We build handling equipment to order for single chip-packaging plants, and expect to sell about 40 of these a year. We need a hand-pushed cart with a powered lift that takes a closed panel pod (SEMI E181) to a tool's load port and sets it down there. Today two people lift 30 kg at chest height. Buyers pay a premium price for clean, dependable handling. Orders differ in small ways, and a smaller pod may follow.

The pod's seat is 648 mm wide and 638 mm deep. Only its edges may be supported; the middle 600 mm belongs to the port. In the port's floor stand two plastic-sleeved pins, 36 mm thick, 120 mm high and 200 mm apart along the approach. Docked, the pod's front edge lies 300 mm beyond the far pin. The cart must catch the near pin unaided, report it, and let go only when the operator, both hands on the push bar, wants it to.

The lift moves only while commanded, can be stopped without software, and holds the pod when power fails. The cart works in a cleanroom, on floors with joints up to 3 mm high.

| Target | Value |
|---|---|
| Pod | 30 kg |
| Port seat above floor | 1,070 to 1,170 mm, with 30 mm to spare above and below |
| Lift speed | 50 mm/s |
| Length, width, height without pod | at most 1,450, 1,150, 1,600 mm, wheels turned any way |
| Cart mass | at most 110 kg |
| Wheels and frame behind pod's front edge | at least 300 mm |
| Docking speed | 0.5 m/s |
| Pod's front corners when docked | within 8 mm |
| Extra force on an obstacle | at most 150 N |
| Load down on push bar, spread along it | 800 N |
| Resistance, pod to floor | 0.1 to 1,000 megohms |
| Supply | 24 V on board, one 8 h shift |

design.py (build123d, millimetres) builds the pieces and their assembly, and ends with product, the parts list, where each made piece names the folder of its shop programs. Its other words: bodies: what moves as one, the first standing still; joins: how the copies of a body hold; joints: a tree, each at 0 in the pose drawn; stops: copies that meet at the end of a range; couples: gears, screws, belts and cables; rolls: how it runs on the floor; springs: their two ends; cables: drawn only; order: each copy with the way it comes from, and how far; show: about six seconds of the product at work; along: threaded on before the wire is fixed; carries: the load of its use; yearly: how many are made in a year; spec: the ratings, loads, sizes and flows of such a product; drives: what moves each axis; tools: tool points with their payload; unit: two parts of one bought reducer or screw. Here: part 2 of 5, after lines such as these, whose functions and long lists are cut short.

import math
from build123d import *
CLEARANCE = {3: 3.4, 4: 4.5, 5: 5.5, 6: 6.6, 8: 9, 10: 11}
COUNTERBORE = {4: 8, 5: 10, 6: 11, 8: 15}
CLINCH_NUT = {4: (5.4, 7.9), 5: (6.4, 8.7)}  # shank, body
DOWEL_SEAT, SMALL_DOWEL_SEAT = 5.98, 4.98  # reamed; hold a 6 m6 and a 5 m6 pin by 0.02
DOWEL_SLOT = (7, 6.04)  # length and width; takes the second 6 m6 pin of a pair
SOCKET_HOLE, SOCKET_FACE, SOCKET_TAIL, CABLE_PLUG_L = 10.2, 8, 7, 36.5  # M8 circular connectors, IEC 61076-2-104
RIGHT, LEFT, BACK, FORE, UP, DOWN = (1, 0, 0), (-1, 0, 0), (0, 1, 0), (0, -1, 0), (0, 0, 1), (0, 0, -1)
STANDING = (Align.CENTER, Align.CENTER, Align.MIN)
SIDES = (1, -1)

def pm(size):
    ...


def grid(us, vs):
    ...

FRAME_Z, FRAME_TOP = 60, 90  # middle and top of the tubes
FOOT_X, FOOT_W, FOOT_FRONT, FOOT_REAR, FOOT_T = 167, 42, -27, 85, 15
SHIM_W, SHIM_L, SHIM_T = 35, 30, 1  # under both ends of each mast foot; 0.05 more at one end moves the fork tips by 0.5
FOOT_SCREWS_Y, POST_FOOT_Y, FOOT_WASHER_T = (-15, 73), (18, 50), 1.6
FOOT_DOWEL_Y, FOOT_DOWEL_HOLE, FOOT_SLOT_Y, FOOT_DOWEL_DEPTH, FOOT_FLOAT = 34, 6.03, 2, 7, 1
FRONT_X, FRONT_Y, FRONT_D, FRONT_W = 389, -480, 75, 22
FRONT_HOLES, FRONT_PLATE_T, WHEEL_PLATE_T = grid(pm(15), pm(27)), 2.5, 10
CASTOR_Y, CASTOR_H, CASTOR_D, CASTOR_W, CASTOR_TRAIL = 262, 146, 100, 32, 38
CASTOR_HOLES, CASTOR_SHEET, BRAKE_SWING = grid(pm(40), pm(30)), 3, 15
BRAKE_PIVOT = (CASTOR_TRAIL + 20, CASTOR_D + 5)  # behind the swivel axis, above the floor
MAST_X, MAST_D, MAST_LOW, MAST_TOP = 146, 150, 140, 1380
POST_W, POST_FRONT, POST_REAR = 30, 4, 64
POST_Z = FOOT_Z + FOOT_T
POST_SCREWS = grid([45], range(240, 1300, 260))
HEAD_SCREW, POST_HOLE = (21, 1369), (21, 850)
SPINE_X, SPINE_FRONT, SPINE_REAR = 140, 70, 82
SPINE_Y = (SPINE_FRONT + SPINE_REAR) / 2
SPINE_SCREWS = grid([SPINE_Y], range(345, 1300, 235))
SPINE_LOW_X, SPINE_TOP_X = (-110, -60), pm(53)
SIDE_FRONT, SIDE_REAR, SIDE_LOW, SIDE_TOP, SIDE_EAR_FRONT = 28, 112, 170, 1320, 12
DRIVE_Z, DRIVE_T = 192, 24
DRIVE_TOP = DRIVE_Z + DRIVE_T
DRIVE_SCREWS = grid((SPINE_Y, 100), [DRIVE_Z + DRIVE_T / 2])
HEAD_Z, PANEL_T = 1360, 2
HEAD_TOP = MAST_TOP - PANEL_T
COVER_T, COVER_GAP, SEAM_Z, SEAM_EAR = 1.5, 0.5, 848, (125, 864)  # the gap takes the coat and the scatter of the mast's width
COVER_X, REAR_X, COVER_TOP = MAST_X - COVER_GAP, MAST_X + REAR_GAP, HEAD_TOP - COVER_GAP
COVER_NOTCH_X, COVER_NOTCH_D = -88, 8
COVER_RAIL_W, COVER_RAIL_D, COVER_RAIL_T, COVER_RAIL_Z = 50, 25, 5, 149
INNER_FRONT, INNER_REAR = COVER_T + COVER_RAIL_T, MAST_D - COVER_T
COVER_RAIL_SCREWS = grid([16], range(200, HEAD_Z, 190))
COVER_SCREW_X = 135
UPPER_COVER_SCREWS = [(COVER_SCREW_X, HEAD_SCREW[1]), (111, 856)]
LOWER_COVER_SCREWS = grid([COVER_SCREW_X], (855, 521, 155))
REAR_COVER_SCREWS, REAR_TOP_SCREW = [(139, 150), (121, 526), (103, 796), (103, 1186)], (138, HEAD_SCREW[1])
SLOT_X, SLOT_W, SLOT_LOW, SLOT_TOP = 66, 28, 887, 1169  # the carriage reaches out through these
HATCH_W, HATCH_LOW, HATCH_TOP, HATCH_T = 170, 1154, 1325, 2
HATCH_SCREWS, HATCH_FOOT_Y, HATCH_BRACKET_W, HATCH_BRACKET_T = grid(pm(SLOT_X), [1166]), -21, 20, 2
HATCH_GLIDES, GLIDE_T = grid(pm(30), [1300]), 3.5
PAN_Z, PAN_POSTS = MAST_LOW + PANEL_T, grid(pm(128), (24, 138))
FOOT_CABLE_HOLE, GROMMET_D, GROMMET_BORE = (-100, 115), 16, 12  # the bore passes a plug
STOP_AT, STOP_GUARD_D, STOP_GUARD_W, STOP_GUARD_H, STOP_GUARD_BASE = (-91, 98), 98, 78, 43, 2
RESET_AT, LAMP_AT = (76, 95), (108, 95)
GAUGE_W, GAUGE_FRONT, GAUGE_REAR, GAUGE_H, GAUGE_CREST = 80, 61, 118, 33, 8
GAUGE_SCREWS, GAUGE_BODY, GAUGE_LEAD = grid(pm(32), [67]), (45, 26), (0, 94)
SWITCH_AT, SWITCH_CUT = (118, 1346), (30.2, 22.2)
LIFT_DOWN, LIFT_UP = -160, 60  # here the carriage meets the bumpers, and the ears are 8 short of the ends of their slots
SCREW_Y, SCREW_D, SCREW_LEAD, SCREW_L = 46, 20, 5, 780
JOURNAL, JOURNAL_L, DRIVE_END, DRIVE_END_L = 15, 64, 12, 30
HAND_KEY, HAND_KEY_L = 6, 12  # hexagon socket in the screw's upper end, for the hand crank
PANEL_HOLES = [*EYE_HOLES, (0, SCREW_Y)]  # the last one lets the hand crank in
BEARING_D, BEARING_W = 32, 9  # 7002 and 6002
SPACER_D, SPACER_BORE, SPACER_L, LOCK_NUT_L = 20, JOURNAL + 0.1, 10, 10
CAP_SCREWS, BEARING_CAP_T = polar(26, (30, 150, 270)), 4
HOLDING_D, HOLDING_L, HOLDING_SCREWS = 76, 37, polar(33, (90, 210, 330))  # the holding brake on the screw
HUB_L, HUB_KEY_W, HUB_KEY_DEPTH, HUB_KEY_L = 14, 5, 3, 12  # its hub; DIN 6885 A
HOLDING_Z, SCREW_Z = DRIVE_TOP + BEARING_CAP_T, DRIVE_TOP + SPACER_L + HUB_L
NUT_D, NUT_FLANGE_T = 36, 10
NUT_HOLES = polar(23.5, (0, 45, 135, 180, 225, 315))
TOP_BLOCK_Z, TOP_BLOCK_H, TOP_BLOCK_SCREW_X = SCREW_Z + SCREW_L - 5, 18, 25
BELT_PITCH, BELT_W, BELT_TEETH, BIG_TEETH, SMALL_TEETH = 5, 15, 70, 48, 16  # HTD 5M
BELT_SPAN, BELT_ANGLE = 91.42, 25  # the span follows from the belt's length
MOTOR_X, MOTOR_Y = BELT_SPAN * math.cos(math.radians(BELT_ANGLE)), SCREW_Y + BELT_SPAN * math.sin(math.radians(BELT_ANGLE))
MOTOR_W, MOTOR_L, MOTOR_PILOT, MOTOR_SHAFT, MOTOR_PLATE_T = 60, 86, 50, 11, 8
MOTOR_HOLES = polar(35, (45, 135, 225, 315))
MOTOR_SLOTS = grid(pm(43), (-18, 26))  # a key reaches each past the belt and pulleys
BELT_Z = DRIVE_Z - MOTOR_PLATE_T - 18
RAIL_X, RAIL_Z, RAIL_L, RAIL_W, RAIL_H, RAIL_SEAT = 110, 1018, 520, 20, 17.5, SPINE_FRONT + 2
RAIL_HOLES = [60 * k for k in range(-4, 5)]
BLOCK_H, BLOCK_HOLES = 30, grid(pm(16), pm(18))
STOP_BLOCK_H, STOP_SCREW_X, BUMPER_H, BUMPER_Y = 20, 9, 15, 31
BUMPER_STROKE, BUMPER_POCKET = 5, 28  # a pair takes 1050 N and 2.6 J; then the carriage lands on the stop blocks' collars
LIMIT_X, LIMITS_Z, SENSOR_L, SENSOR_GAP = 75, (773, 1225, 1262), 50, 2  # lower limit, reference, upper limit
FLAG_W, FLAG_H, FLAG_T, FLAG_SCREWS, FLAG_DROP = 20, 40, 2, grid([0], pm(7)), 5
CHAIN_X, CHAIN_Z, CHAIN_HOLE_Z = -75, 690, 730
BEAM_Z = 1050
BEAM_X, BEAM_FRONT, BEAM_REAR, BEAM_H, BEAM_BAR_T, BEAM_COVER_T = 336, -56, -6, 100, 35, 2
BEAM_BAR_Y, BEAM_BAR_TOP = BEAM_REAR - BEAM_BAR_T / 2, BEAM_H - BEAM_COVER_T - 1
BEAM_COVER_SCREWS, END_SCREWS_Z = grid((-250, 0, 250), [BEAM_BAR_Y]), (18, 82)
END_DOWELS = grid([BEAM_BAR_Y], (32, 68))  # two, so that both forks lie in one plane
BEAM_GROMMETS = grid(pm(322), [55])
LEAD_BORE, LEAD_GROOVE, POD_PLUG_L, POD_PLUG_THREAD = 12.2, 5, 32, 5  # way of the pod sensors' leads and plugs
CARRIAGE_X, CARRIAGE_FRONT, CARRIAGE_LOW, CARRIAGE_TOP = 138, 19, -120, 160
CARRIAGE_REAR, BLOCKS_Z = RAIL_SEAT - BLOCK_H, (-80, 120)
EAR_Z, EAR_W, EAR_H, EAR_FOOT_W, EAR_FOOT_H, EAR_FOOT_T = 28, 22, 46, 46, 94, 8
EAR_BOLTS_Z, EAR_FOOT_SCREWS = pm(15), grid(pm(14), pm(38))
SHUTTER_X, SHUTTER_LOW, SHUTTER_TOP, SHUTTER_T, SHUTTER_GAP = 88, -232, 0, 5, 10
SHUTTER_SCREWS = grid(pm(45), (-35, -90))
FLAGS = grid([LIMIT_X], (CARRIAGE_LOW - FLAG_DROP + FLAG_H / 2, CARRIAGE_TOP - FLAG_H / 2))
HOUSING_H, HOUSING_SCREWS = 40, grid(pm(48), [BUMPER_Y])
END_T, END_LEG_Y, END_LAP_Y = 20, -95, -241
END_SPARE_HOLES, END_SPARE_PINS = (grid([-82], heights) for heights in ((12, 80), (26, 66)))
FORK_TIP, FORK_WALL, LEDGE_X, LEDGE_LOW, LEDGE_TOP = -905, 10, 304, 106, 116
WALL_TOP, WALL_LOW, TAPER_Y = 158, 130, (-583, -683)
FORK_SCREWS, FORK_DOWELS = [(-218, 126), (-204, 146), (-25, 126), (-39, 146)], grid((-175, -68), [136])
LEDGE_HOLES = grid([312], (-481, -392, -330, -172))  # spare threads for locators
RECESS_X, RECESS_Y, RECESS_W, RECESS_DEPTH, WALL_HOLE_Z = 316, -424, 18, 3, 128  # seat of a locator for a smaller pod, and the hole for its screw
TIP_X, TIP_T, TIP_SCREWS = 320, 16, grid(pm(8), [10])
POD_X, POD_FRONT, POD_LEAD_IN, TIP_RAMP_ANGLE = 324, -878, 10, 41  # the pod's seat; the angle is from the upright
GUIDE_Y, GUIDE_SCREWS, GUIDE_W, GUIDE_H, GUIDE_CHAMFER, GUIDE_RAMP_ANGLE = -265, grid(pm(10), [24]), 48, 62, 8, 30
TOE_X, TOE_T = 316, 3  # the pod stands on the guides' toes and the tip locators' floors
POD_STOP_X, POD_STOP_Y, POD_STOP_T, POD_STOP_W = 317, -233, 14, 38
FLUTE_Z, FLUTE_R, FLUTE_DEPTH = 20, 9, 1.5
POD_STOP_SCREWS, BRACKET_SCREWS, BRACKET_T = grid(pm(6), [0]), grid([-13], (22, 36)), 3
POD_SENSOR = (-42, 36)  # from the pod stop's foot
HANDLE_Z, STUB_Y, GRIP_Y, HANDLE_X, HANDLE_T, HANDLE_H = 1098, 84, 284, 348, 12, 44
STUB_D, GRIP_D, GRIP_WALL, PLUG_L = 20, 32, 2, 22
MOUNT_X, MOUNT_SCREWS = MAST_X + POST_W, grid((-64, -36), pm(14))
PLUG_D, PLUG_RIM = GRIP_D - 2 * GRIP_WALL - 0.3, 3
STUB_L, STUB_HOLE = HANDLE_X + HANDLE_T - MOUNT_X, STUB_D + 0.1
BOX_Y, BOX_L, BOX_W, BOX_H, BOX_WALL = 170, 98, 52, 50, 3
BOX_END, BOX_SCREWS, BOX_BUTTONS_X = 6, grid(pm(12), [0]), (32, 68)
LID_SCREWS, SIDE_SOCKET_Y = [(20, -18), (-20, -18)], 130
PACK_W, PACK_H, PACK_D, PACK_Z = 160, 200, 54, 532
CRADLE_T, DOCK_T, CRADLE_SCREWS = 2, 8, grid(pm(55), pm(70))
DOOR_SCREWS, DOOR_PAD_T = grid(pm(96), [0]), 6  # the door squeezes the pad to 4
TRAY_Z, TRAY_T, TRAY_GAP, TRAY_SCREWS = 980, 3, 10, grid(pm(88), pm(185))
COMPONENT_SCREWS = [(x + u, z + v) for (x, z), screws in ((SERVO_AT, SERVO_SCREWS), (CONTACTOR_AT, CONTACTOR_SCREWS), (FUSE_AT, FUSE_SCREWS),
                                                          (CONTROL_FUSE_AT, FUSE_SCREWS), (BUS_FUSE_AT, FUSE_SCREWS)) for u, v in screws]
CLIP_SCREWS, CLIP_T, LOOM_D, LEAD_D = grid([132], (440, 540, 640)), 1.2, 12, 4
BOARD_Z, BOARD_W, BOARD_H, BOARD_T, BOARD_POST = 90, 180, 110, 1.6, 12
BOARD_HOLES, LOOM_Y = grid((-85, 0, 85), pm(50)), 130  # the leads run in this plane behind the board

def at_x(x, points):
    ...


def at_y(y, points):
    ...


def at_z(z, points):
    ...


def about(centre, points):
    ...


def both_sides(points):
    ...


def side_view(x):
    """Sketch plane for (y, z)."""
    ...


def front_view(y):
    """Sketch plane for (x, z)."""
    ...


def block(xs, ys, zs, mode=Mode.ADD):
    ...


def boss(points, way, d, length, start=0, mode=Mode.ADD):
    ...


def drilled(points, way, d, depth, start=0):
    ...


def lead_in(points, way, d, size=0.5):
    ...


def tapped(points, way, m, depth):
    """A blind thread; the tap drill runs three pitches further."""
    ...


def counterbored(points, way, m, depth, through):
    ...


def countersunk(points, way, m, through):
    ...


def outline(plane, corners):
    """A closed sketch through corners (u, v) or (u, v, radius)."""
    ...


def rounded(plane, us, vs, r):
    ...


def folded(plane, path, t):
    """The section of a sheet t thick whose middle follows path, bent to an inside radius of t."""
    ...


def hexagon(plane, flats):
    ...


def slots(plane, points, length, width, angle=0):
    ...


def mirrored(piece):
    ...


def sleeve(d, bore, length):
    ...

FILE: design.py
# ================================================================ mast
def make_mast_foot():
    """The right foot takes its dowel in the hole and the left one in the slot, so the mast's width may stray."""
    screws, post = at_z(FOOT_T, grid([0], FOOT_SCREWS_Y)), at_z(0, grid([0], POST_FOOT_Y))
    with BuildPart() as foot:
        extrude(rounded(Plane.XY, pm(FOOT_W / 2), (FOOT_FRONT, FOOT_REAR), 3), FOOT_T, UP)
        drilled(screws, DOWN, 8 + 2 * FOOT_FLOAT, FOOT_T)
        drilled(screws, DOWN, 16 + 2 * FOOT_FLOAT, 8 + FOOT_WASHER_T)
        drilled(post, UP, 8.4, FOOT_T)
        drilled(post, UP, COUNTERBORE[8], 9)
        drilled([(0, FOOT_DOWEL_Y, 0)], UP, FOOT_DOWEL_HOLE, FOOT_T)
        lead_in([(0, FOOT_DOWEL_Y, 0)], UP, FOOT_DOWEL_HOLE)
        extrude(slots(Plane.XY, [(0, FOOT_SLOT_Y)], 6 + 4 * FOOT_FLOAT, 6.1), 10, UP, mode=Mode.SUBTRACT)
    return foot.part


def make_foot_shim():
    """Its closed end lies on y = 0; it slides out with the foot's screw slackened."""
    with BuildPart() as shim:
        extrude(rounded(Plane.XY, pm(SHIM_W / 2), (0, SHIM_L), 2), SHIM_T, UP)
        extrude(slots(Plane.XY, [(0, SHIM_L)], 2 * (SHIM_L - FOOT_SCREWS_Y[0] + FOOT_FRONT) + CLEARANCE[8], CLEARANCE[8], 90), SHIM_T, UP, mode=Mode.SUBTRACT)
    return shim.part


def make_right_post():
    """Its inner face lies on x = 0; its foot is milled square."""
    with BuildPart() as post:
        block((0, POST_W), (POST_FRONT, POST_REAR), (POST_Z, MAST_TOP))
        tapped(at_z(POST_Z, grid([FOOT_X - MAST_X], POST_FOOT_Y)), UP, 8, 21)
        tapped(at_x(0, POST_SCREWS), RIGHT, 6, 16)
        tapped(at_x(0, COVER_RAIL_SCREWS), RIGHT, 4, 13)
        tapped(at_x(POST_W, about((STUB_Y, HANDLE_Z), MOUNT_SCREWS)), LEFT, 8, 16)
        counterbored(at_x(POST_W, [HEAD_SCREW]), LEFT, 6, 7, POST_W)
        drilled(at_x(POST_W, [POST_HOLE]), LEFT, 10, POST_W)
    return post.part


def make_left_post():
    return mirrored(make_right_post())


def make_right_side_plate():
    """Two lugs take the rear cover's lower screws. Its ear lies between head plate and post, so the plate's own thickness spaces the posts all the way up."""
    t, ((toe, low), (lug, mid)) = MAST_X - SPINE_X, REAR_COVER_SCREWS[:2]
    with BuildPart() as plate:
        extrude(outline(Plane.YZ, [(SIDE_FRONT, SIDE_LOW), (SIDE_REAR - 12, SIDE_LOW, 4), (toe - 8, low - 7, 4), (toe + 6, low - 7, 4), (toe + 6, low + 12, 4),
                                   (SIDE_REAR, low + 45), (SIDE_REAR, mid - 20), (lug + 8, mid - 8, 4), (lug + 8, mid + 8, 4), (SIDE_REAR, mid + 20),
                                   (SIDE_REAR, SIDE_TOP), (POST_REAR, SIDE_TOP, 8), (POST_REAR, COVER_TOP), (SIDE_EAR_FRONT, COVER_TOP),
                                   (SIDE_EAR_FRONT, HEAD_Z), (SIDE_FRONT, HEAD_Z)]), t, RIGHT)
        drilled(at_x(t, [HEAD_SCREW]), LEFT, CLEARANCE[6], t)
        countersunk(at_x(0, POST_SCREWS), RIGHT, 6, t)
        countersunk(at_x(t, SPINE_SCREWS + DRIVE_SCREWS), LEFT, 6, t)
        drilled(at_x(t, REAR_COVER_SCREWS), LEFT, 4, t)
    return plate.part


def make_left_side_plate():
    return mirrored(make_right_side_plate())


STOP_BLOCKS_Z = (BEAM_Z + CARRIAGE_LOW + LIFT_DOWN - BUMPER_H - STOP_BLOCK_H / 2, BEAM_Z + CARRIAGE_TOP + LIFT_UP + BUMPER_H + STOP_BLOCK_H / 2)
STOP_BLOCK_SCREWS = grid([s * RAIL_X + x for s in SIDES for x in pm(STOP_SCREW_X)], STOP_BLOCKS_Z)
TOP_BLOCK_SCREWS = grid(pm(TOP_BLOCK_SCREW_X), [TOP_BLOCK_Z + TOP_BLOCK_H / 2])


def make_spine():
    """Its front face lies on y = 0. Each rail bears on the inner shoulder of its seat."""
    t, notch_x, notch_z = SPINE_REAR - SPINE_FRONT, -44, 300  # the notch clears the brake and the motor
    with BuildPart() as spine:
        extrude(outline(Plane.XZ, [(-SPINE_X, DRIVE_TOP), (notch_x, DRIVE_TOP), (notch_x, notch_z, 10), (SPINE_X, notch_z), (SPINE_X, HEAD_Z), (-SPINE_X, HEAD_Z)]),
                t, BACK)
        for s in SIDES:
            seat = (s * (RAIL_X - RAIL_W / 2), s * (RAIL_X + RAIL_W / 2 + 1))
            extrude(rounded(Plane.XZ, seat, (RAIL_Z - RAIL_L / 2 - 9, RAIL_Z + RAIL_L / 2 + 9), 8.5), RAIL_SEAT - SPINE_FRONT, BACK, mode=Mode.SUBTRACT)
            tapped([(s * SPINE_X, t / 2, z) for _, z in SPINE_SCREWS], (-s, 0, 0), 6, 12)
        drilled(at_y(0, about((0, RAIL_Z), grid(pm(RAIL_X), RAIL_HOLES))), BACK, 5, t)
        drilled(at_y(0, STOP_BLOCK_SCREWS + TOP_BLOCK_SCREWS), BACK, CLEARANCE[6], t)
        drilled(at_y(0, about((0, PACK_Z), CRADLE_SCREWS) + about((0, TRAY_Z), TRAY_SCREWS)), BACK, 5, t)
        drilled(at_y(0, grid([LIMIT_X], LIMITS_Z)), BACK, 12, t)  # M12 x 1 for the sensors
        drilled(at_y(0, [(CHAIN_X, CHAIN_Z), *both_sides(CLIP_SCREWS)]), BACK, 4, t)
        drilled(at_y(0, [(CHAIN_X, CHAIN_HOLE_Z)]), BACK, 14, t)
        tapped(at_z(DRIVE_TOP, grid(SPINE_LOW_X, [t / 2])), UP, 6, 16)
        tapped(at_z(HEAD_Z, grid(SPINE_TOP_X, [t / 2])), DOWN, 6, 16)
    return spine.part


def make_drive_plate():
    """The motor's notch is open to the rear, so the motor slides out with its plate."""
    t, screw = DRIVE_T, [(0, SCREW_Y, DRIVE_T)]
    with BuildPart() as plate:
        block(pm(SPINE_X), (INNER_FRONT, INNER_REAR), (0, t))
        drilled(screw, DOWN, BEARING_D, 2 * BEARING_W)  # H7 for the pair of 7002
        drilled(screw, DOWN, 27, t)
        lead_in(screw, DOWN, BEARING_D)
        tapped(at_z(t, about((0, SCREW_Y), CAP_SCREWS + HOLDING_SCREWS)), DOWN, 4, 11)
        extrude(rounded(Plane.XY, (MOTOR_X - 35, MOTOR_X + 35), (MOTOR_Y - 34, MAST_D + 10), 7), t, UP, mode=Mode.SUBTRACT)
        tapped(at_z(0, about((MOTOR_X, MOTOR_Y), MOTOR_SLOTS)), UP, 5, 12)
        counterbored(at_z(0, grid(SPINE_LOW_X, [SPINE_Y])), UP, 6, 7, t)
        tapped(at_z(0, PAN_POSTS), UP, 4, 10)
        drilled(at_z(0, [FOOT_CABLE_HOLE]), UP, 14, t)
        for s in SIDES:
            tapped([(s * SPINE_X, y, t / 2) for y, _ in DRIVE_SCREWS], (-s, 0, 0), 6, 12)
    return plate.part


def make_head_plate():
    """Between the side plates it is as wide as the spine and the drive plate."""
    t, z = HEAD_TOP - HEAD_Z, HEAD_SCREW[1] - HEAD_Z
    half = [(SPINE_X, COVER_T, 1), (SPINE_X, POST_REAR + 12, 7), (MAST_X, POST_REAR + 22, 4), (MAST_X, INNER_REAR - 3, 2)]
    with BuildPart() as plate:
        extrude(outline(Plane.XY, half + [(-x, y, r) for x, y, r in half[::-1]]), t, UP)
        for xs, ys in (((-118, -64), (76, 120)), ((-42, 42), (60, 112)), ((62, 122), (80, 112))):  # under the stop, the gauge and the lamps
            extrude(rounded(Plane.XY, xs, ys, 7), t, UP, mode=Mode.SUBTRACT)
        counterbored(at_z(t, grid(SPINE_TOP_X, [SPINE_Y])), DOWN, 6, 7, t)
        drilled(at_z(t, PANEL_HOLES), DOWN, 10, t)
        for s in SIDES:
            tapped([(s * SPINE_X, HEAD_SCREW[0], z)], (-s, 0, 0), 6, 18)
            tapped([(s * MAST_X, REAR_TOP_SCREW[0], z)], (-s, 0, 0), 4, 9)
        tapped(at_y(COVER_T, grid(pm(COVER_SCREW_X), [z])), BACK, 4, 8)
    return plate.part


def make_motor_plate():
    """Its tail closes the drive plate's notch over the belt."""
    t, tail = MOTOR_PLATE_T, 62
    half = [(53, -35, 6), (53, 35, 4), (37, 35, 10.5), (37, tail, 2)]
    with BuildPart() as plate:
        extrude(outline(Plane.XY, half + [(-x, y, r) for x, y, r in half[::-1]]), t, UP)
        drilled([(0, 0, t)], DOWN, MOTOR_PILOT, t)  # H7 for the motor's pilot
        lead_in([(0, 0, t)], DOWN, MOTOR_PILOT)
        countersunk(at_z(0, MOTOR_HOLES), UP, 5, t)
        extrude(slots(Plane.XY, MOTOR_SLOTS, 11.5, CLEARANCE[5]), t, UP, mode=Mode.SUBTRACT)  # to tension the belt
    return plate.part


def make_bearing_cap():
    """The holding brake stands on it."""
    t = BEARING_CAP_T
    with BuildPart() as cap:
        add(sleeve(HOLDING_D + 2, 27, t))
        countersunk(at_z(t, CAP_SCREWS), DOWN, 4, t)
        drilled(at_z(t, HOLDING_SCREWS), DOWN, CLEARANCE[4], t)
    return cap.part


def make_bearing_spacer():
    return sleeve(SPACER_D, SPACER_BORE, SPACER_L)


def make_top_bearing_block():
    """The bore is deeper than the bearing is wide, so the screw's head floats."""
    h, rear = TOP_BLOCK_H, SPINE_FRONT - SCREW_Y
    with BuildPart() as bearing_block:
        extrude(outline(Plane.XY, [(-33, rear), (-33, -20, 8), (33, -20, 8), (33, rear)]), h, UP)
        drilled([(0, 0, h)], DOWN, BEARING_D, h - 4)
        drilled([(0, 0, h)], DOWN, 27, h)
        lead_in([(0, 0, h)], DOWN, BEARING_D)
        tapped([(x, rear, h / 2) for x in pm(TOP_BLOCK_SCREW_X)], FORE, 6, 15)
    return bearing_block.part


def make_stop_block():
    """Its origin lies on the spine. The collar round the bumper is the hard stop; the bumper has room to bulge in it."""
    h, collar, bumper = STOP_BLOCK_H, BUMPER_H - BUMPER_STROKE, [(0, BUMPER_Y - SPINE_FRONT)]
    with BuildPart() as stop:
        extrude(outline(Plane.XY.offset(-h / 2), [(-19, 0), (-19, -57, 8), (19, -57, 8), (19, 0)]), h + collar, UP)
        block(pm(19), (-21, 0), (h / 2, h), Mode.SUBTRACT)  # clears the rail's end
        drilled(at_z(h / 2, bumper), UP, BUMPER_POCKET, collar)
        drilled(at_z(h / 2, bumper), DOWN, 6, h)
        tapped(at_y(0, grid(pm(STOP_SCREW_X), [0])), FORE, 6, 15)
    return stop.part


# ================================================================ covers
def make_right_cover_rail():
    """An angle that is screwed to the post all the way up; its heel lies on x = 0."""
    t, heights = COVER_RAIL_T, (COVER_RAIL_Z, HEAD_Z - 1)
    with BuildPart() as rail:
        block((-COVER_RAIL_W, 0), (COVER_T, INNER_FRONT), heights)
        block((-t, 0), (COVER_T, COVER_T + COVER_RAIL_D), heights)
        countersunk(at_x(-t, COVER_RAIL_SCREWS), RIGHT, 4, t)
        drilled(at_y(COVER_T, about((-MAST_X, 0), UPPER_COVER_SCREWS[1:] + LOWER_COVER_SCREWS)), BACK, 4, t)
    return rail.part


def make_left_cover_rail():
    return mirrored(make_right_cover_rail())


def seam(gap):
    x, z = SEAM_EAR[0] - gap, SEAM_EAR[1] + gap
    return [(-COVER_X, z), (-x, z), (-x, SEAM_Z + gap), (x, SEAM_Z + gap), (x, z), (COVER_X, z)]


def make_upper_cover():
    with BuildPart() as cover:
        extrude(outline(Plane.XZ, [*seam(1), (COVER_X, COVER_TOP), (-COVER_X, COVER_TOP)]), COVER_T, BACK)
        for x in pm(SLOT_X):
            extrude(rounded(Plane.XZ, (x - SLOT_W / 2, x + SLOT_W / 2), (SLOT_LOW, SLOT_TOP), 3), COVER_T, BACK, mode=Mode.SUBTRACT)
        drilled(at_y(0, both_sides(UPPER_COVER_SCREWS)), BACK, CLEARANCE[4], COVER_T)
    return cover.part


def make_lower_cover():
    with BuildPart() as cover:
        extrude(outline(Plane.XZ, [*seam(0), (COVER_X, MAST_LOW), (-COVER_X, MAST_LOW)]), COVER_T, BACK)
        drilled(at_y(0, both_sides(LOWER_COVER_SCREWS)), BACK, CLEARANCE[4], COVER_T)
        drilled([(COVER_NOTCH_X, 0, MAST_LOW)], BACK, COVER_NOTCH_D, COVER_T)
    return cover.part


def make_hatch():
    """Rides on the beam, and closes the slots above it."""
    with BuildPart() as hatch:
        extrude(rounded(Plane.XZ, pm(HATCH_W / 2), (HATCH_LOW, HATCH_TOP), 9), HATCH_T, BACK)
        drilled(at_y(0, HATCH_SCREWS), BACK, CLINCH_NUT[5][0], HATCH_T)
    return hatch.part


def make_hatch_bracket():
    """Its foot lies on z = 0."""
    t, screw = HATCH_BRACKET_T, HATCH_SCREWS[0][1] - BEAM_Z - BEAM_BAR_TOP
    y = BEAM_REAR - t / 2
    with BuildPart() as bracket:
        extrude(folded(Plane.YZ, [(HATCH_FOOT_Y - 9, t / 2), (y, t / 2), (y, screw + 8)], t), HATCH_BRACKET_W / 2, both=True)
        drilled([(0, HATCH_FOOT_Y, 0)], UP, CLEARANCE[5], t)
        drilled([(0, BEAM_REAR, screw)], FORE, CLEARANCE[5], t)
    return bracket.part


def make_hatch_glide():
    with BuildPart() as glide:
        Cylinder(6, GLIDE_T, align=STANDING)
        fillet(glide.edges().sort_by(Axis.Z)[-1], 1.5)
    return glide.part


def make_slot_shutter():
    """Rides on the carriage behind the cover, and closes the slots below the beam without touching."""
    with BuildPart() as shutter:
        extrude(rounded(Plane.XZ, pm(SHUTTER_X), (SHUTTER_LOW, SHUTTER_TOP), 8), SHUTTER_T, BACK)
        countersunk(at_y(0, SHUTTER_SCREWS), BACK, 5, SHUTTER_T)
    return shutter.part


def make_rear_cover():
    t = COVER_T
    x, y, front = REAR_X + t / 2, MAST_D - t / 2, POST_REAR + COVER_GAP
    with BuildPart() as cover:
        extrude(folded(Plane.XY.offset(MAST_LOW), [(-x, front), (-x, y), (x, y), (x, front)], t), COVER_TOP - MAST_LOW, UP)
        block(pm(REAR_X + t), (POST_REAR, FOOT_REAR + 2), (MAST_LOW, POST_Z + 2), Mode.SUBTRACT)  # clears the feet
        for s in SIDES:
            drilled(at_x(s * REAR_X, [*REAR_COVER_SCREWS, REAR_TOP_SCREW]), (s, 0, 0), CLEARANCE[4], t)
        block((REAR_X, REAR_X + t), [SWITCH_AT[0] + v for v in pm(SWITCH_CUT[0] / 2)], [SWITCH_AT[1] + v for v in pm(SWITCH_CUT[1] / 2)], Mode.SUBTRACT)
        drilled([(-REAR_X, SIDE_SOCKET_Y, HANDLE_Z)], LEFT, SOCKET_HOLE, t)
        extrude(rounded(front_view(MAST_D), pm(PACK_W / 2 + 5), [PACK_Z + v for v in pm(PACK_H / 2 + 5)], 4), t, FORE, mode=Mode.SUBTRACT)
        drilled(at_y(MAST_D, about((0, PACK_Z), DOOR_SCREWS)), FORE, CLINCH_NUT[4][0], t)
    return cover.part


def make_battery_door():
    with BuildPart() as door:
        extrude(rounded(Plane.XZ, pm(PACK_W / 2 + 26), pm(PACK_H / 2 + 16), 8), COVER_T, BACK)
        drilled(at_y(0, DOOR_SCREWS), BACK, CLEARANCE[4], COVER_T)
    return door.part


def make_door_pad():
    with BuildPart() as pad:
        extrude(rounded(Plane.XZ, pm(60), pm(40), 8), DOOR_PAD_T, FORE)
    return pad.part


def make_floor_pan():  # closes the mast under the belt
    with BuildPart() as pan:
        extrude(rounded(Plane.XY, pm(MAST_X - 2), (COVER_T + 0.5, INNER_REAR - 0.5), 4), PANEL_T, DOWN)
        drilled(at_z(0, PAN_POSTS), DOWN, CLEARANCE[4], PANEL_T)
        drilled(at_z(0, [FOOT_CABLE_HOLE]), DOWN, GROMMET_D, PANEL_T)
    return pan.part


def make_control_plate():
    """Drops between the posts with a gap, and laps the rear cover behind them."""
    t, step = PANEL_T, POST_REAR + 2 * COVER_GAP
    half = [(COVER_X, 0, 2), (COVER_X, step), (REAR_X + COVER_T, step, 1), (REAR_X + COVER_T, MAST_D, 3)]
    with BuildPart() as plate:
        extrude(outline(Plane.XY, half + [(-x, *rest) for x, *rest in half[::-1]]), t, DOWN)
        drilled(at_z(0, PANEL_HOLES), DOWN, CLEARANCE[10], t)
        drilled(at_z(0, [STOP_AT]), DOWN, 22.3, t)  # IEC 60947 panel hole
        drilled(at_z(0, [RESET_AT, LAMP_AT]), DOWN, 12.2, t)
        drilled(at_z(0, GAUGE_SCREWS), DOWN, CLEARANCE[3], t)
        drilled(at_z(0, [GAUGE_LEAD]), DOWN, GROMMET_D, t)
    return plate.part


def make_stop_guard():
    r, wall = STOP_GUARD_D / 2, 4
    with BuildPart() as guard:
        for z, inset, mode in ((0, 0, Mode.ADD), (STOP_GUARD_BASE, wall, Mode.SUBTRACT)):
            with BuildSketch(Plane.XY.offset(z)) as plan:
                Circle(r - inset)
                Rectangle(STOP_GUARD_D + 2, STOP_GUARD_W - 2 * inset, mode=Mode.INTERSECT)
                fillet(plan.vertices(), 10 - inset)
            extrude(amount=STOP_GUARD_H, mode=mode)
        extrude(outline(Plane.XZ, [(-17, 7, 5), (17, 7, 5), (19, STOP_GUARD_H + 1), (-19, STOP_GUARD_H + 1)]), r, both=True, mode=Mode.SUBTRACT)
        drilled([(0, 0, 0)], UP, 22.3, STOP_GUARD_BASE)
    return guard.part


GAUGE_SLOPE = Vector(0, GAUGE_REAR - GAUGE_FRONT - GAUGE_CREST, 2 - GAUGE_H)
GAUGE_FACE = Plane(Vector(0, GAUGE_FRONT + GAUGE_CREST, GAUGE_H) + GAUGE_SLOPE * 0.45, x_dir=RIGHT, z_dir=Vector(RIGHT).cross(GAUGE_SLOPE))


def make_gauge_housing():
    crest = GAUGE_FRONT + GAUGE_CREST
    with BuildPart() as housing:
        extrude(outline(Plane.YZ, [(GAUGE_FRONT, 0), (GAUGE_REAR, 0), (GAUGE_REAR, 2), (crest, GAUGE_H), (GAUGE_FRONT, GAUGE_H, 2)]), GAUGE_W / 2, both=True)
        extrude(outline(Plane.YZ, [(GAUGE_FRONT + 3, 0), (GAUGE_REAR - 4, 0), (crest - 1, GAUGE_H - 3), (GAUGE_FRONT + 3, GAUGE_H - 3)]), GAUGE_W / 2 - 14,
                both=True, mode=Mode.SUBTRACT)
        with Locations(GAUGE_FACE):
            Box(GAUGE_BODY[0] + 0.4, GAUGE_BODY[1] + 0.4, 10, mode=Mode.SUBTRACT)
        drilled(at_z(0, GAUGE_SCREWS), UP, 2.3, 11)
    return housing.part


# ================================================================ carriage and forks
def make_carriage():
    t = CARRIAGE_REAR - CARRIAGE_FRONT
    with BuildPart() as carriage:
        block(pm(CARRIAGE_X), (0, t), (CARRIAGE_LOW, CARRIAGE_TOP))
        block(pm(35), (6, t), (CARRIAGE_LOW, CARRIAGE_TOP), Mode.SUBTRACT)  # passes the screw and its top bearing
        counterbored(at_y(0, [p for at in grid(pm(RAIL_X), BLOCKS_Z) for p in about(at, BLOCK_HOLES)]), BACK, 5, 8, t)
        tapped(at_y(0, both_sides(about((SLOT_X, EAR_Z), EAR_FOOT_SCREWS))), BACK, 6, 14)
        tapped(at_y(0, SHUTTER_SCREWS), BACK, 5, 12)
        tapped(at_y(t, [p for at in FLAGS for p in about(at, FLAG_SCREWS)]), FORE, 3, 7)
        tapped(at_z(CARRIAGE_LOW, about((0, -CARRIAGE_FRONT), HOUSING_SCREWS)), UP, 6, 15)
        tapped([(CHAIN_X, BUMPER_Y - CARRIAGE_FRONT, CARRIAGE_LOW)], UP, 4, 10)
    return carriage.part


def make_nut_housing():
    """Its origin lies on the screw's axis, on the nut's flange."""
    h, front = HOUSING_H, CARRIAGE_FRONT - SCREW_Y
    with BuildPart() as housing:
        extrude(outline(Plane.XY, [(-58, front), (58, front), (58, -2, 4), (26, 22.5, 4), (-26, 22.5, 4), (-58, -2, 4)]), h, UP)
        drilled([(0, 0, 0)], UP, NUT_D, h)  # H7 for the ball nut
        lead_in([(0, 0, 0)], UP, NUT_D)
        tapped(at_z(0, NUT_HOLES), UP, 6, 12)
        counterbored(at_z(0, about((0, -SCREW_Y), HOUSING_SCREWS)), UP, 6, 7, h)
    return housing.part


def make_ear():
    """Its nose passes through a slot of the upper cover; its origin lies on the carriage."""
    nose = BEAM_REAR - CARRIAGE_FRONT
    with BuildPart() as ear:
        extrude(rounded(Plane.XZ, pm(EAR_FOOT_W / 2), pm(EAR_FOOT_H / 2), 4), EAR_FOOT_T, FORE)
        extrude(rounded(Plane.XZ, pm(EAR_W / 2), pm(EAR_H / 2), 2), -nose, FORE)
        tapped(at_y(nose, grid([0], EAR_BOLTS_Z)), BACK, 8, 13)
        countersunk(at_y(-EAR_FOOT_T, EAR_FOOT_SCREWS), BACK, 6, EAR_FOOT_T)
        drilled([(0, nose, 0)], BACK, LEAD_BORE, -nose)  # a pod sensor's lead runs in this bore, and down this groove
        block(pm(3.5), (-LEAD_GROOVE, 0), (-EAR_FOOT_H / 2, 0), Mode.SUBTRACT)
        lead_in([(0, nose, 0)], BACK, LEAD_BORE)
    return ear.part


def make_limit_flag():
    """Steel, which the inductive sensors see at their full range."""
    with BuildPart() as flag:
        extrude(rounded(Plane.XZ, pm(FLAG_W / 2), pm(FLAG_H / 2), 2), FLAG_T, BACK)
        countersunk(at_y(FLAG_T, FLAG_SCREWS), FORE, 3, FLAG_T)
    return flag.part


def make_crossbeam():  # the bar inside the beam's cover
    """Both ends are milled square in one clamping: they aim the forks."""
    front, low = BEAM_REAR - BEAM_BAR_T, BEAM_COVER_T
    with BuildPart() as beam:
        block(pm(BEAM_X), (front, BEAM_REAR), (low, BEAM_BAR_TOP))
        counterbored(at_y(front, about((0, EAR_Z), grid(pm(SLOT_X), EAR_BOLTS_Z))), BACK, 8, 10, BEAM_BAR_T)
        drilled(at_y(front, grid(pm(SLOT_X), [EAR_Z])), BACK, LEAD_BORE, BEAM_BAR_T)
        lead_in(at_y(front, grid(pm(SLOT_X), [EAR_Z])), BACK, LEAD_BORE)
        tapped(at_z(BEAM_BAR_TOP, grid(pm(SLOT_X), [HATCH_FOOT_Y])), DOWN, 5, 10)
        tapped(at_z(low, BEAM_COVER_SCREWS), UP, 4, 10)
        for s in SIDES:
            tapped(at_x(s * BEAM_X, grid([BEAM_BAR_Y], END_SCREWS_Z)), (-s, 0, 0), 8, 18)
            drilled(at_x(s * BEAM_X, END_DOWELS), (-s, 0, 0), DOWEL_SEAT, 13)
    return beam.part


def make_beam_cover():
    t = BEAM_COVER_T
    y, top = BEAM_FRONT + t / 2, BEAM_H - t / 2
    with BuildPart() as cover:
        extrude(folded(Plane.YZ, [(BEAM_REAR, t / 2), (y, t / 2), (y, top), (BEAM_REAR, top)], t), BEAM_X - 0.5, both=True)
        drilled(at_z(0, BEAM_COVER_SCREWS), UP, CLEARANCE[4], t)
        drilled(at_y(BEAM_FRONT, BEAM_GROMMETS), BACK, GROMMET_D, t)
        for x in pm(SLOT_X):  # the hatch's brackets stand in these
            extrude(rounded(Plane.XY.offset(BEAM_H), [x + v for v in pm(HATCH_BRACKET_W / 2 + 1.5)], (HATCH_FOOT_Y - 11, 0), 2), t, DOWN, mode=Mode.SUBTRACT)
    return cover.part

def make_right_end_plate():
    """Its inner face lies on x = 0; the fork arm lies in its rebate and rests on the shoulder.

    Of each pair of dowels one locates it in a reamed hole; the other clocks it in a slot that points at that hole, so their distance may stray by 0.5.
    """
    with BuildPart() as plate:
        extrude(outline(side_view(FORK_WALL), [(BEAM_REAR, 0), (BEAM_REAR, WALL_TOP, 3), (END_LAP_Y, WALL_TOP), (END_LAP_Y, LEDGE_LOW + 2),
                                               (END_LEG_Y, LEDGE_LOW + 2, 16), (END_LEG_Y, 0)]), END_T - FORK_WALL, RIGHT)
        block((0, FORK_WALL), (END_LEG_Y, BEAM_REAR), (0, LEDGE_LOW))
        countersunk(at_x(END_T, grid([BEAM_BAR_Y], END_SCREWS_Z)), LEFT, 8, END_T)
        countersunk(at_x(END_T, FORK_SCREWS), LEFT, 6, END_T)
        for (hole, slot), angle in ((END_DOWELS, 90), (FORK_DOWELS, 0)):
            drilled(at_x(END_T, [hole]), LEFT, 6, END_T)
            extrude(slots(side_view(END_T), [slot], *DOWEL_SLOT, angle), END_T, LEFT, mode=Mode.SUBTRACT)
        counterbored(at_x(END_T, END_SPARE_HOLES), LEFT, 6, 7, END_T)
        drilled(at_x(END_T, END_SPARE_PINS), LEFT, 5, END_T)
    return plate.part


def make_left_end_plate():
    return mirrored(make_right_end_plate())


def make_right_fork_arm():
    """The inner face of its wall lies on x = 0."""
    t = LEDGE_TOP - LEDGE_LOW
    with BuildPart() as arm:
        extrude(outline(Plane.YZ, [(BEAM_REAR, LEDGE_LOW), (BEAM_REAR, WALL_TOP, 3), (TAPER_Y[0], WALL_TOP, 20), (TAPER_Y[1], WALL_LOW, 20),
                                   (FORK_TIP, WALL_LOW, 6), (FORK_TIP, LEDGE_LOW)]), FORK_WALL, RIGHT)
        block((LEDGE_X - BEAM_X, 0), (FORK_TIP, BEAM_REAR), (LEDGE_LOW, LEDGE_TOP))
        extrude(rounded(Plane.XY.offset(LEDGE_TOP), *[[mid + v for v in pm(RECESS_W / 2)] for mid in (RECESS_X - BEAM_X, RECESS_Y)], 5.5), RECESS_DEPTH, DOWN,
                mode=Mode.SUBTRACT)
        drilled([(FORK_WALL, RECESS_Y, WALL_HOLE_Z)], LEFT, CLEARANCE[5], FORK_WALL)
        drilled(at_x(FORK_WALL, FORK_SCREWS), LEFT, 6, FORK_WALL)
        drilled(at_x(FORK_WALL, FORK_DOWELS), LEFT, DOWEL_SEAT, FORK_WALL)
        countersunk(at_x(FORK_WALL, about((GUIDE_Y, LEDGE_TOP), GUIDE_SCREWS)), LEFT, 4, FORK_WALL)
        drilled(at_z(LEDGE_LOW, about((TIP_X - BEAM_X, FORK_TIP), TIP_SCREWS) + about((-BEAM_X, 0), LEDGE_HOLES)), UP, 4, t)
        countersunk(at_z(LEDGE_LOW, about((POD_STOP_X - BEAM_X, POD_STOP_Y), POD_STOP_SCREWS)), UP, 4, t)
    return arm.part


def make_left_fork_arm():
    return mirrored(make_right_fork_arm())


TIP_CORNER, TIP_CORNER_R = (POD_X - TIP_X, POD_FRONT - FORK_TIP), 3.5
TIP_RAMP_H = POD_LEAD_IN / math.tan(math.radians(TIP_RAMP_ANGLE))


def make_right_tip_locator():
    """Holds the pod's front corner, and leads it in on two ramps; its nose is the arm's bumper."""
    w, (x, y) = BEAM_X - TIP_X, TIP_CORNER
    with BuildPart() as locator:
        extrude(outline(Plane.XY, [(-w, -6, 5), (w, -6, 3), (w, 55), (-w, 55)]), TIP_T, UP)
        corner = rounded(Plane.XY, (-2 * w, x), (y, 70), TIP_CORNER_R)
        extrude(Pos(0, 0, TOE_T) * corner, TIP_T, UP, mode=Mode.SUBTRACT)
        extrude(rounded(Plane.XY, (-2 * w, TOE_X - TIP_X), (y + POD_X - TOE_X, 70), TIP_CORNER_R), TOE_T, UP, mode=Mode.SUBTRACT)
        extrude(Pos(0, 0, TIP_T - TIP_RAMP_H) * corner, TIP_RAMP_H, UP, taper=-TIP_RAMP_ANGLE, mode=Mode.SUBTRACT)
        extrude(outline(Plane.XY, [(-8, -6), (12, -6), (12, 0), (-8, 0)]), 13, DOWN)
        countersunk(at_z(TIP_T, TIP_SCREWS), DOWN, 4, TIP_T)
    return locator.part


def make_left_tip_locator():
    return mirrored(make_right_tip_locator())


def make_side_guide():
    """Its back lies on the arm's wall; the slope leads the pod in, onto the toe."""
    face, toe, end = POD_X - BEAM_X, TOE_X - BEAM_X, GUIDE_W / 2
    knee = GUIDE_H - POD_LEAD_IN / math.tan(math.radians(GUIDE_RAMP_ANGLE))
    with BuildPart() as guide:
        extrude(outline(Plane.XZ, [(0, 0), (0, GUIDE_H), (face + POD_LEAD_IN, GUIDE_H), (face, knee), (face, TOE_T), (toe, TOE_T), (toe, 0)]), end, both=True)
        for s in SIDES:
            extrude(outline(Plane.XY.offset(TOE_T), [(face, s * end), (face, s * (end - GUIDE_CHAMFER)), (face + GUIDE_CHAMFER, s * end)]), GUIDE_H, UP, mode=Mode.SUBTRACT)
        drilled(at_x(0, GUIDE_SCREWS), LEFT, 4, -face)
    return guide.part


def make_pod_stop():
    y = POD_STOP_T / 2
    with BuildPart() as stop:
        extrude(outline(Plane.YZ, [(y, 0), (y, 64), (y - 3, 64), (-y, 42), (-y, 0)]), POD_STOP_W / 2, both=True)
        drilled([(-POD_STOP_W / 2, FLUTE_DEPTH - FLUTE_R - y, FLUTE_Z)], RIGHT, 2 * FLUTE_R, POD_STOP_W)
        tapped(at_z(0, POD_STOP_SCREWS), UP, 4, 12)
        tapped(at_y(y, both_sides(BRACKET_SCREWS)), FORE, 3, 8)
    return stop.part


def make_sensor_bracket():
    x, z = POD_SENSOR
    with BuildPart() as bracket:
        extrude(outline(Plane.XZ, [(-7, 16, 2), (-7, z + 9, 2), (x - 9, z + 9, 6), (x - 9, z - 9, 6), (-20, 16)]), BRACKET_T / 2, both=True)
        drilled(at_y(-BRACKET_T / 2, BRACKET_SCREWS), BACK, CLEARANCE[3], BRACKET_T)
        drilled(at_y(-BRACKET_T / 2, [POD_SENSOR]), BACK, 8.2, BRACKET_T)
    return bracket.part


# ================================================================ handlebar: mount, stub and arm are welded into one, on each side
def make_handle_mount():
    with BuildPart() as mount:
        extrude(rounded(Plane.YZ, (-76, 26), pm(27), 6), HANDLE_T, RIGHT)
        drilled([(0, 0, 0)], RIGHT, STUB_HOLE, HANDLE_T)
        countersunk(at_x(HANDLE_T, MOUNT_SCREWS), LEFT, 8, HANDLE_T)
    return mount.part


def make_handle_stub():
    """Runs through both plates, and is welded all round on both faces of each."""
    with BuildPart() as stub:
        Cylinder(STUB_D / 2, STUB_L, align=STANDING)
    return stub.part


def make_right_handle_arm():
    span = GRIP_Y - STUB_Y
    with BuildPart() as arm:
        extrude(slots(Plane.YZ, [(span / 2, 0)], span + HANDLE_H, HANDLE_H), HANDLE_T, RIGHT)
        drilled([(0, 0, 0)], RIGHT, STUB_HOLE, HANDLE_T)
        countersunk([(HANDLE_T, span, 0)], LEFT, 8, HANDLE_T)
    return arm.part


def make_left_handle_arm():
    with BuildPart() as arm:
        add(make_right_handle_arm().mirror(Plane.YZ))
        tapped(at_x(0, about((BOX_Y - STUB_Y, 0), BOX_SCREWS)), LEFT, 4, 7.5)
    return arm.part


def make_grip():
    with BuildPart() as grip:
        Cylinder(GRIP_D / 2, 2 * (HANDLE_X - PLUG_RIM))
        Hole(GRIP_D / 2 - GRIP_WALL)
    return grip.part


def make_grip_plug():
    with BuildPart() as plug:
        Cylinder(GRIP_D / 2, PLUG_RIM, align=STANDING)
        Cylinder(PLUG_D / 2, PLUG_L, align=STANDING)
        chamfer(plug.edges().sort_by(Axis.Z)[-1], 1)
        drilled([(0, 0, 0)], UP, 8, PLUG_L)
    return plug.part


def make_button_box():
    """Its closed end lies on the handle arm, at x = 0."""
    w, h, t = BOX_W / 2, BOX_H / 2, BOX_WALL
    with BuildPart() as box:
        extrude(rounded(Plane.YZ, pm(w), pm(h), 4), BOX_L, RIGHT)
        extrude(rounded(side_view(BOX_END), pm(w - t), pm(h - t), 1.5), BOX_L, RIGHT, mode=Mode.SUBTRACT)
        for y, z in LID_SCREWS:
            block((BOX_L - 14, BOX_L), (y - 4, y + 4), (z - 4, z + 4))
        drilled(at_x(BOX_L, LID_SCREWS), LEFT, 2.3, 10)
        drilled(at_x(0, BOX_SCREWS), RIGHT, CLEARANCE[4], BOX_END)
        drilled(at_z(h, grid(BOX_BUTTONS_X, [0])), DOWN, 19.3, t)
    return box.part


def make_button_box_lid():
    with BuildPart() as lid:
        extrude(rounded(Plane.YZ, pm(BOX_W / 2), pm(BOX_H / 2), 4), 2, RIGHT)
        drilled(at_x(0, LID_SCREWS), RIGHT, CLEARANCE[3], 2)
        drilled([(0, 0, 0)], RIGHT, 12.3, 2)
    return lid.part


# ================================================================ battery and electrics
def make_battery_cradle():
    t = CRADLE_T
    x, low, depth = PACK_W / 2 + 1 + t / 2, -PACK_H / 2 - t / 2, t + DOCK_T + PACK_D
    with BuildPart() as cradle:
        extrude(folded(Plane.XY.offset(low + 4 * t), [(-x, depth), (-x, t / 2), (x, t / 2), (x, depth)], t), PACK_H - 4 * t, UP)
        extrude(folded(Plane.YZ, [(t / 2, 0), (t / 2, low), (depth, low)], t), x - 4 * t, both=True)
        drilled(at_y(0, CRADLE_SCREWS), BACK, CLEARANCE[5], t)
    return cradle.part


def make_electrical_plate():
    with BuildPart() as plate:
        extrude(rounded(Plane.XZ, pm(100), pm(198), 6), TRAY_T, FORE)
        drilled(at_y(0, TRAY_SCREWS), FORE, CLEARANCE[5], TRAY_T)
        drilled(at_y(0, COMPONENT_SCREWS), FORE, CLINCH_NUT[4][0], TRAY_T)
        drilled(at_y(0, about((0, BOARD_Z), BOARD_HOLES)), FORE, 4.2, TRAY_T)  # for the clinch standoffs
    return plate.part


def make_controller_board():
    with BuildPart() as board:
        Box(BOARD_W, BOARD_H, BOARD_T, align=STANDING)
        drilled(at_z(0, BOARD_HOLES), UP, 3.2, BOARD_T)
    return board.part


# ================================================================ bought: castors
def make_front_castor_bracket():
    axle = FRONT_D / 2 - FRAME_TOP
    with BuildPart() as bracket:
        extrude(rounded(Plane.XY, pm(22), pm(35), 5), FRONT_PLATE_T, DOWN)
        drilled(at_z(0, FRONT_HOLES), DOWN, CLEARANCE[5], FRONT_PLATE_T)
        for s in SIDES:
            extrude(outline(side_view(s * 13), [(-20, -1), (20, -1), (12, axle - 12, 10), (-12, axle - 12, 10)]), 2.5, (s, 0, 0))
            extrude(hexagon(side_view(s * 15.5).shift_origin((s * 15.5, 0, axle)), 13), 5, (s, 0, 0))
        boss([(-15, 0, axle)], RIGHT, 8, 30)
    return bracket.part


def wheel(d, width, hub, axle):
    with BuildPart() as rim:
        boss([(-width / 2, 0, 0)], RIGHT, d, width)
        fillet(rim.edges().filter_by(GeomType.CIRCLE), width / 4)
        for s in SIDES:
            drilled([(s * width / 2, 0, 0)], (-s, 0, 0), 0.68 * d, width / 6)
        boss([(-hub / 2, 0, 0)], RIGHT, 2.4 * axle, hub)
        drilled([(-hub / 2, 0, 0)], RIGHT, axle + 0.2, hub)
    return rim.part


def make_front_wheel():
    return wheel(FRONT_D, FRONT_W, 25.6, 8)


def make_rear_wheel():
    return wheel(CASTOR_D, CASTOR_W, 43.6, 10)


def make_rear_castor_plate():
    with BuildPart() as plate:
        extrude(rounded(Plane.XY, pm(50), pm(42.5), 7.5), CASTOR_SHEET, DOWN)
        drilled(at_z(0, CASTOR_HOLES), DOWN, CLEARANCE[8], CASTOR_SHEET)
        boss([(0, 0, -CASTOR_SHEET)], DOWN, 56, 4.8)  # upper ball race
        boss([(0, 0, -CASTOR_SHEET)], DOWN, 12, 13)  # king pin, riveted under the fork
        boss([(0, 0, -15.7)], DOWN, 18, 3)
    return plate.part


def make_rear_castor_fork():
    """Its origin lies on the swivel axis, on the floor."""
    crown, axle = CASTOR_H - 13, CASTOR_D / 2
    with BuildPart() as fork:
        extrude(folded(Plane.XZ, [(-23.25, 30), (-23.25, crown - 1.25), (23.25, crown - 1.25), (23.25, 30)], 2.5), 80, both=True)
        extrude(outline(Plane.YZ, [(-32, crown), (-32, crown - 10), (CASTOR_TRAIL - 10, axle - 13, 10), (CASTOR_TRAIL + 14, axle - 13, 10),
                                   (BRAKE_PIVOT[0] + 8, BRAKE_PIVOT[1] + 4, 8), (32, crown)]), 30, both=True, mode=Mode.INTERSECT)
        boss([(0, 0, crown)], UP, 62, 5)  # lower ball race
        drilled([(0, 0, crown - 3)], UP, 12.2, 9)
        boss([(-24.5, CASTOR_TRAIL, axle)], RIGHT, 10, 49)
        for s in SIDES:
            boss([(s * 24.5, CASTOR_TRAIL, axle)], (s, 0, 0), 18, 6.5)
            extrude(hexagon(side_view(s * 31).shift_origin((s * 31, CASTOR_TRAIL, axle)), 16), 8, (s, 0, 0))
        boss([(-25.5, *BRAKE_PIVOT)], RIGHT, 5, 51)
    return fork.part


def make_rear_castor_guard():
    """Keeps feet from under the wheel; its origin lies under the axle."""
    def ring(x, y, corner):
        return outline(Plane((0, 6, low)), [(-x, corner - y), (corner - x, -y), (x - corner, -y), (x, corner - y), (x, y - corner),
                                            (x - corner, y), (corner - x, y), (-x, y - corner)])

    low, top, strap = 25, 73, 100
    with BuildPart() as guard:
        extrude(ring(33, 62, 6), top - low, UP)
        extrude(ring(31, 60, 5), top - low, UP, mode=Mode.SUBTRACT)
        extrude(outline(Plane.YZ, [(-44, top), (-30, top - 20), (-13, top - 20), (-13, top)]), 40, both=True, mode=Mode.SUBTRACT)
        for s in SIDES:  # straps that brace it on the fork
            extrude(folded(front_view(-9), [(s * 32, top), (s * 32, strap), (s * 24.5, strap)], 2), 18, BACK)
        extrude(hexagon(Plane.YZ.shift_origin((0, 0, CASTOR_D / 2)), 16), 40, both=True, mode=Mode.SUBTRACT)
    return guard.part


def make_rear_castor_pedal():
    with BuildPart() as pedal:
        extrude(outline(Plane.YZ, [(-4, -3.5, 2), (18, -3.5), (42, -9), (42, -6.5), (18, -0.5), (-4, 5, 2)]), 21.6, both=True)
        drilled([(-22, 0, 0)], RIGHT, 5.2, 44)
    return pedal.part


# ================================================================ bought: lift drive
KEY_W, KEY_DEPTH, KEY_L = 4, 2.5, 16  # DIN 6885 A
BIG_PULLEY_Z, SMALL_PULLEY_Z = BELT_Z - 18, BELT_Z + 18  # their hubs' ends


def keyway(d, z, w=KEY_W, depth=KEY_DEPTH, length=KEY_L):
    extrude(slots(side_view(d / 2 - depth), [(0, z)], length, w, 90), w, RIGHT, mode=Mode.SUBTRACT)


def make_key(w=KEY_W, length=KEY_L):
    """It lies along x, on z = 0."""
    with BuildPart() as key:
        extrude(slots(Plane.XY, [(0, 0)], length, w), w, UP)
        chamfer(key.edges().filter_by(Axis.Z, reverse=True), 0.2)
    return key.part


def make_ball_screw():
    """Its shoulder lies on z = 0; the lock nut clamps the brake's hub, the spacers and the fixed bearings against it."""
    with BuildPart() as screw:
        Cylinder(SCREW_D / 2, SCREW_L, align=STANDING)
        boss([(0, 0, 0)], DOWN, JOURNAL, JOURNAL_L)
        boss([(0, 0, -JOURNAL_L)], DOWN, DRIVE_END, DRIVE_END_L)
        boss([(0, 0, SCREW_L)], UP, JOURNAL, 13)
        ends = screw.edges().filter_by(GeomType.CIRCLE).sort_by(Axis.Z)
        chamfer([ends[0], ends[-1]], 0.5)
        drilled([(0, 0, SCREW_L + BEARING_W)], UP, SCREW_D, 1.1)  # circlip groove
        boss([(0, 0, SCREW_L + BEARING_W)], UP, 14.3, 1.1)
        keyway(DRIVE_END, BELT_Z - 2 - SCREW_Z)
        keyway(JOURNAL, -HUB_L / 2, HUB_KEY_W, HUB_KEY_DEPTH, HUB_KEY_L)
        extrude(hexagon(Plane.XY.offset(SCREW_L + 13), HAND_KEY), HAND_KEY_L, DOWN, mode=Mode.SUBTRACT)
        lead_in([(0, 0, SCREW_L + 13)], DOWN, HAND_KEY + 1, 2)  # guides the crank's tip
    return screw.part


def make_holding_brake():
    """Flange, armature and coil body; springs close it on the screw itself, so the load doesn't hang on the belt."""
    with BuildPart() as brake:
        Cylinder(HOLDING_D / 2, HOLDING_L, align=STANDING)
        chamfer(brake.edges().sort_by(Axis.Z)[-1], 0.8)
        drilled([(0, 0, 5)], UP, HOLDING_D, 5.5)  # room for the disc
        boss(at_z(5, HOLDING_SCREWS), UP, 7, 5.5)
        drilled([(0, 0, 0)], UP, 26, HOLDING_L)
        drilled(at_z(0, HOLDING_SCREWS), UP, 4.3, HOLDING_L)
    return brake.part


def make_holding_brake_rotor():
    with BuildPart() as rotor:
        Cylinder(12, HUB_L, align=STANDING)
        boss([(0, 0, -0.9)], UP, 57, 5.3)
        drilled([(0, 0, 0)], DOWN, 23, 1)
        drilled([(0, 0, 0)], UP, JOURNAL, HUB_L)
        block((0, JOURNAL / 2 + 2.3), pm(HUB_KEY_W / 2), (0, HUB_L), Mode.SUBTRACT)
    return rotor.part


def make_ball_nut():
    with BuildPart() as nut:
        boss([(0, 0, 0)], DOWN, 58, NUT_FLANGE_T)
        block(pm(29), pm(22), (-NUT_FLANGE_T, 0), Mode.INTERSECT)
        boss([(0, 0, 0)], UP, NUT_D - 0.02, 41)
        chamfer(nut.edges().filter_by(GeomType.CIRCLE).sort_by(Axis.Z)[-1], 0.8)
        drilled(at_z(0, NUT_HOLES), DOWN, CLEARANCE[6], NUT_FLANGE_T)
        Hole(SCREW_D / 2 + 0.2)
    return nut.part


def make_bearing_inner_ring():
    return sleeve(20.4, JOURNAL, BEARING_W)


def make_bearing_outer_ring():
    return sleeve(BEARING_D, 21, BEARING_W)


def make_lock_nut():
    with BuildPart() as nut:
        add(sleeve(25, JOURNAL, LOCK_NUT_L))
        with PolarLocations(12.5, 4):
            Box(4, 4, 2 * LOCK_NUT_L, mode=Mode.SUBTRACT)
    return nut.part


def make_circlip():
    with BuildPart() as clip:
        add(sleeve(19, 14.3, 1))
        block(pm(1.6), (-12, 0), (0, 1), Mode.SUBTRACT)
    return clip.part


def pitch_radius(teeth):
    return teeth * BELT_PITCH / (2 * math.pi)


BELT_LEAN = math.asin((pitch_radius(BIG_TEETH) - pitch_radius(SMALL_TEETH)) / BELT_SPAN)
BELT_RUN = BELT_SPAN * math.cos(BELT_LEAN)
BELT_LAND, BELT_BACK = 0.572, 1.168  # inside and outside the pitch line
BELT_TOOTH = [(-1.5, 0), (-1.1, 1.5), (-0.5, 1.9), (0.5, 1.9), (1.1, 1.5), (1.5, 0)]
# turns of the pulleys at which a groove, the one over the key, meets a tooth of the belt
BIG_TURN = BELT_ANGLE + 90 - math.degrees(BELT_LEAN) + 180 / BIG_TEETH
SMALL_TURN = BELT_ANGLE + 90 - math.degrees(BELT_LEAN + (BELT_PITCH / 2 - BELT_RUN) % BELT_PITCH / pitch_radius(SMALL_TEETH))
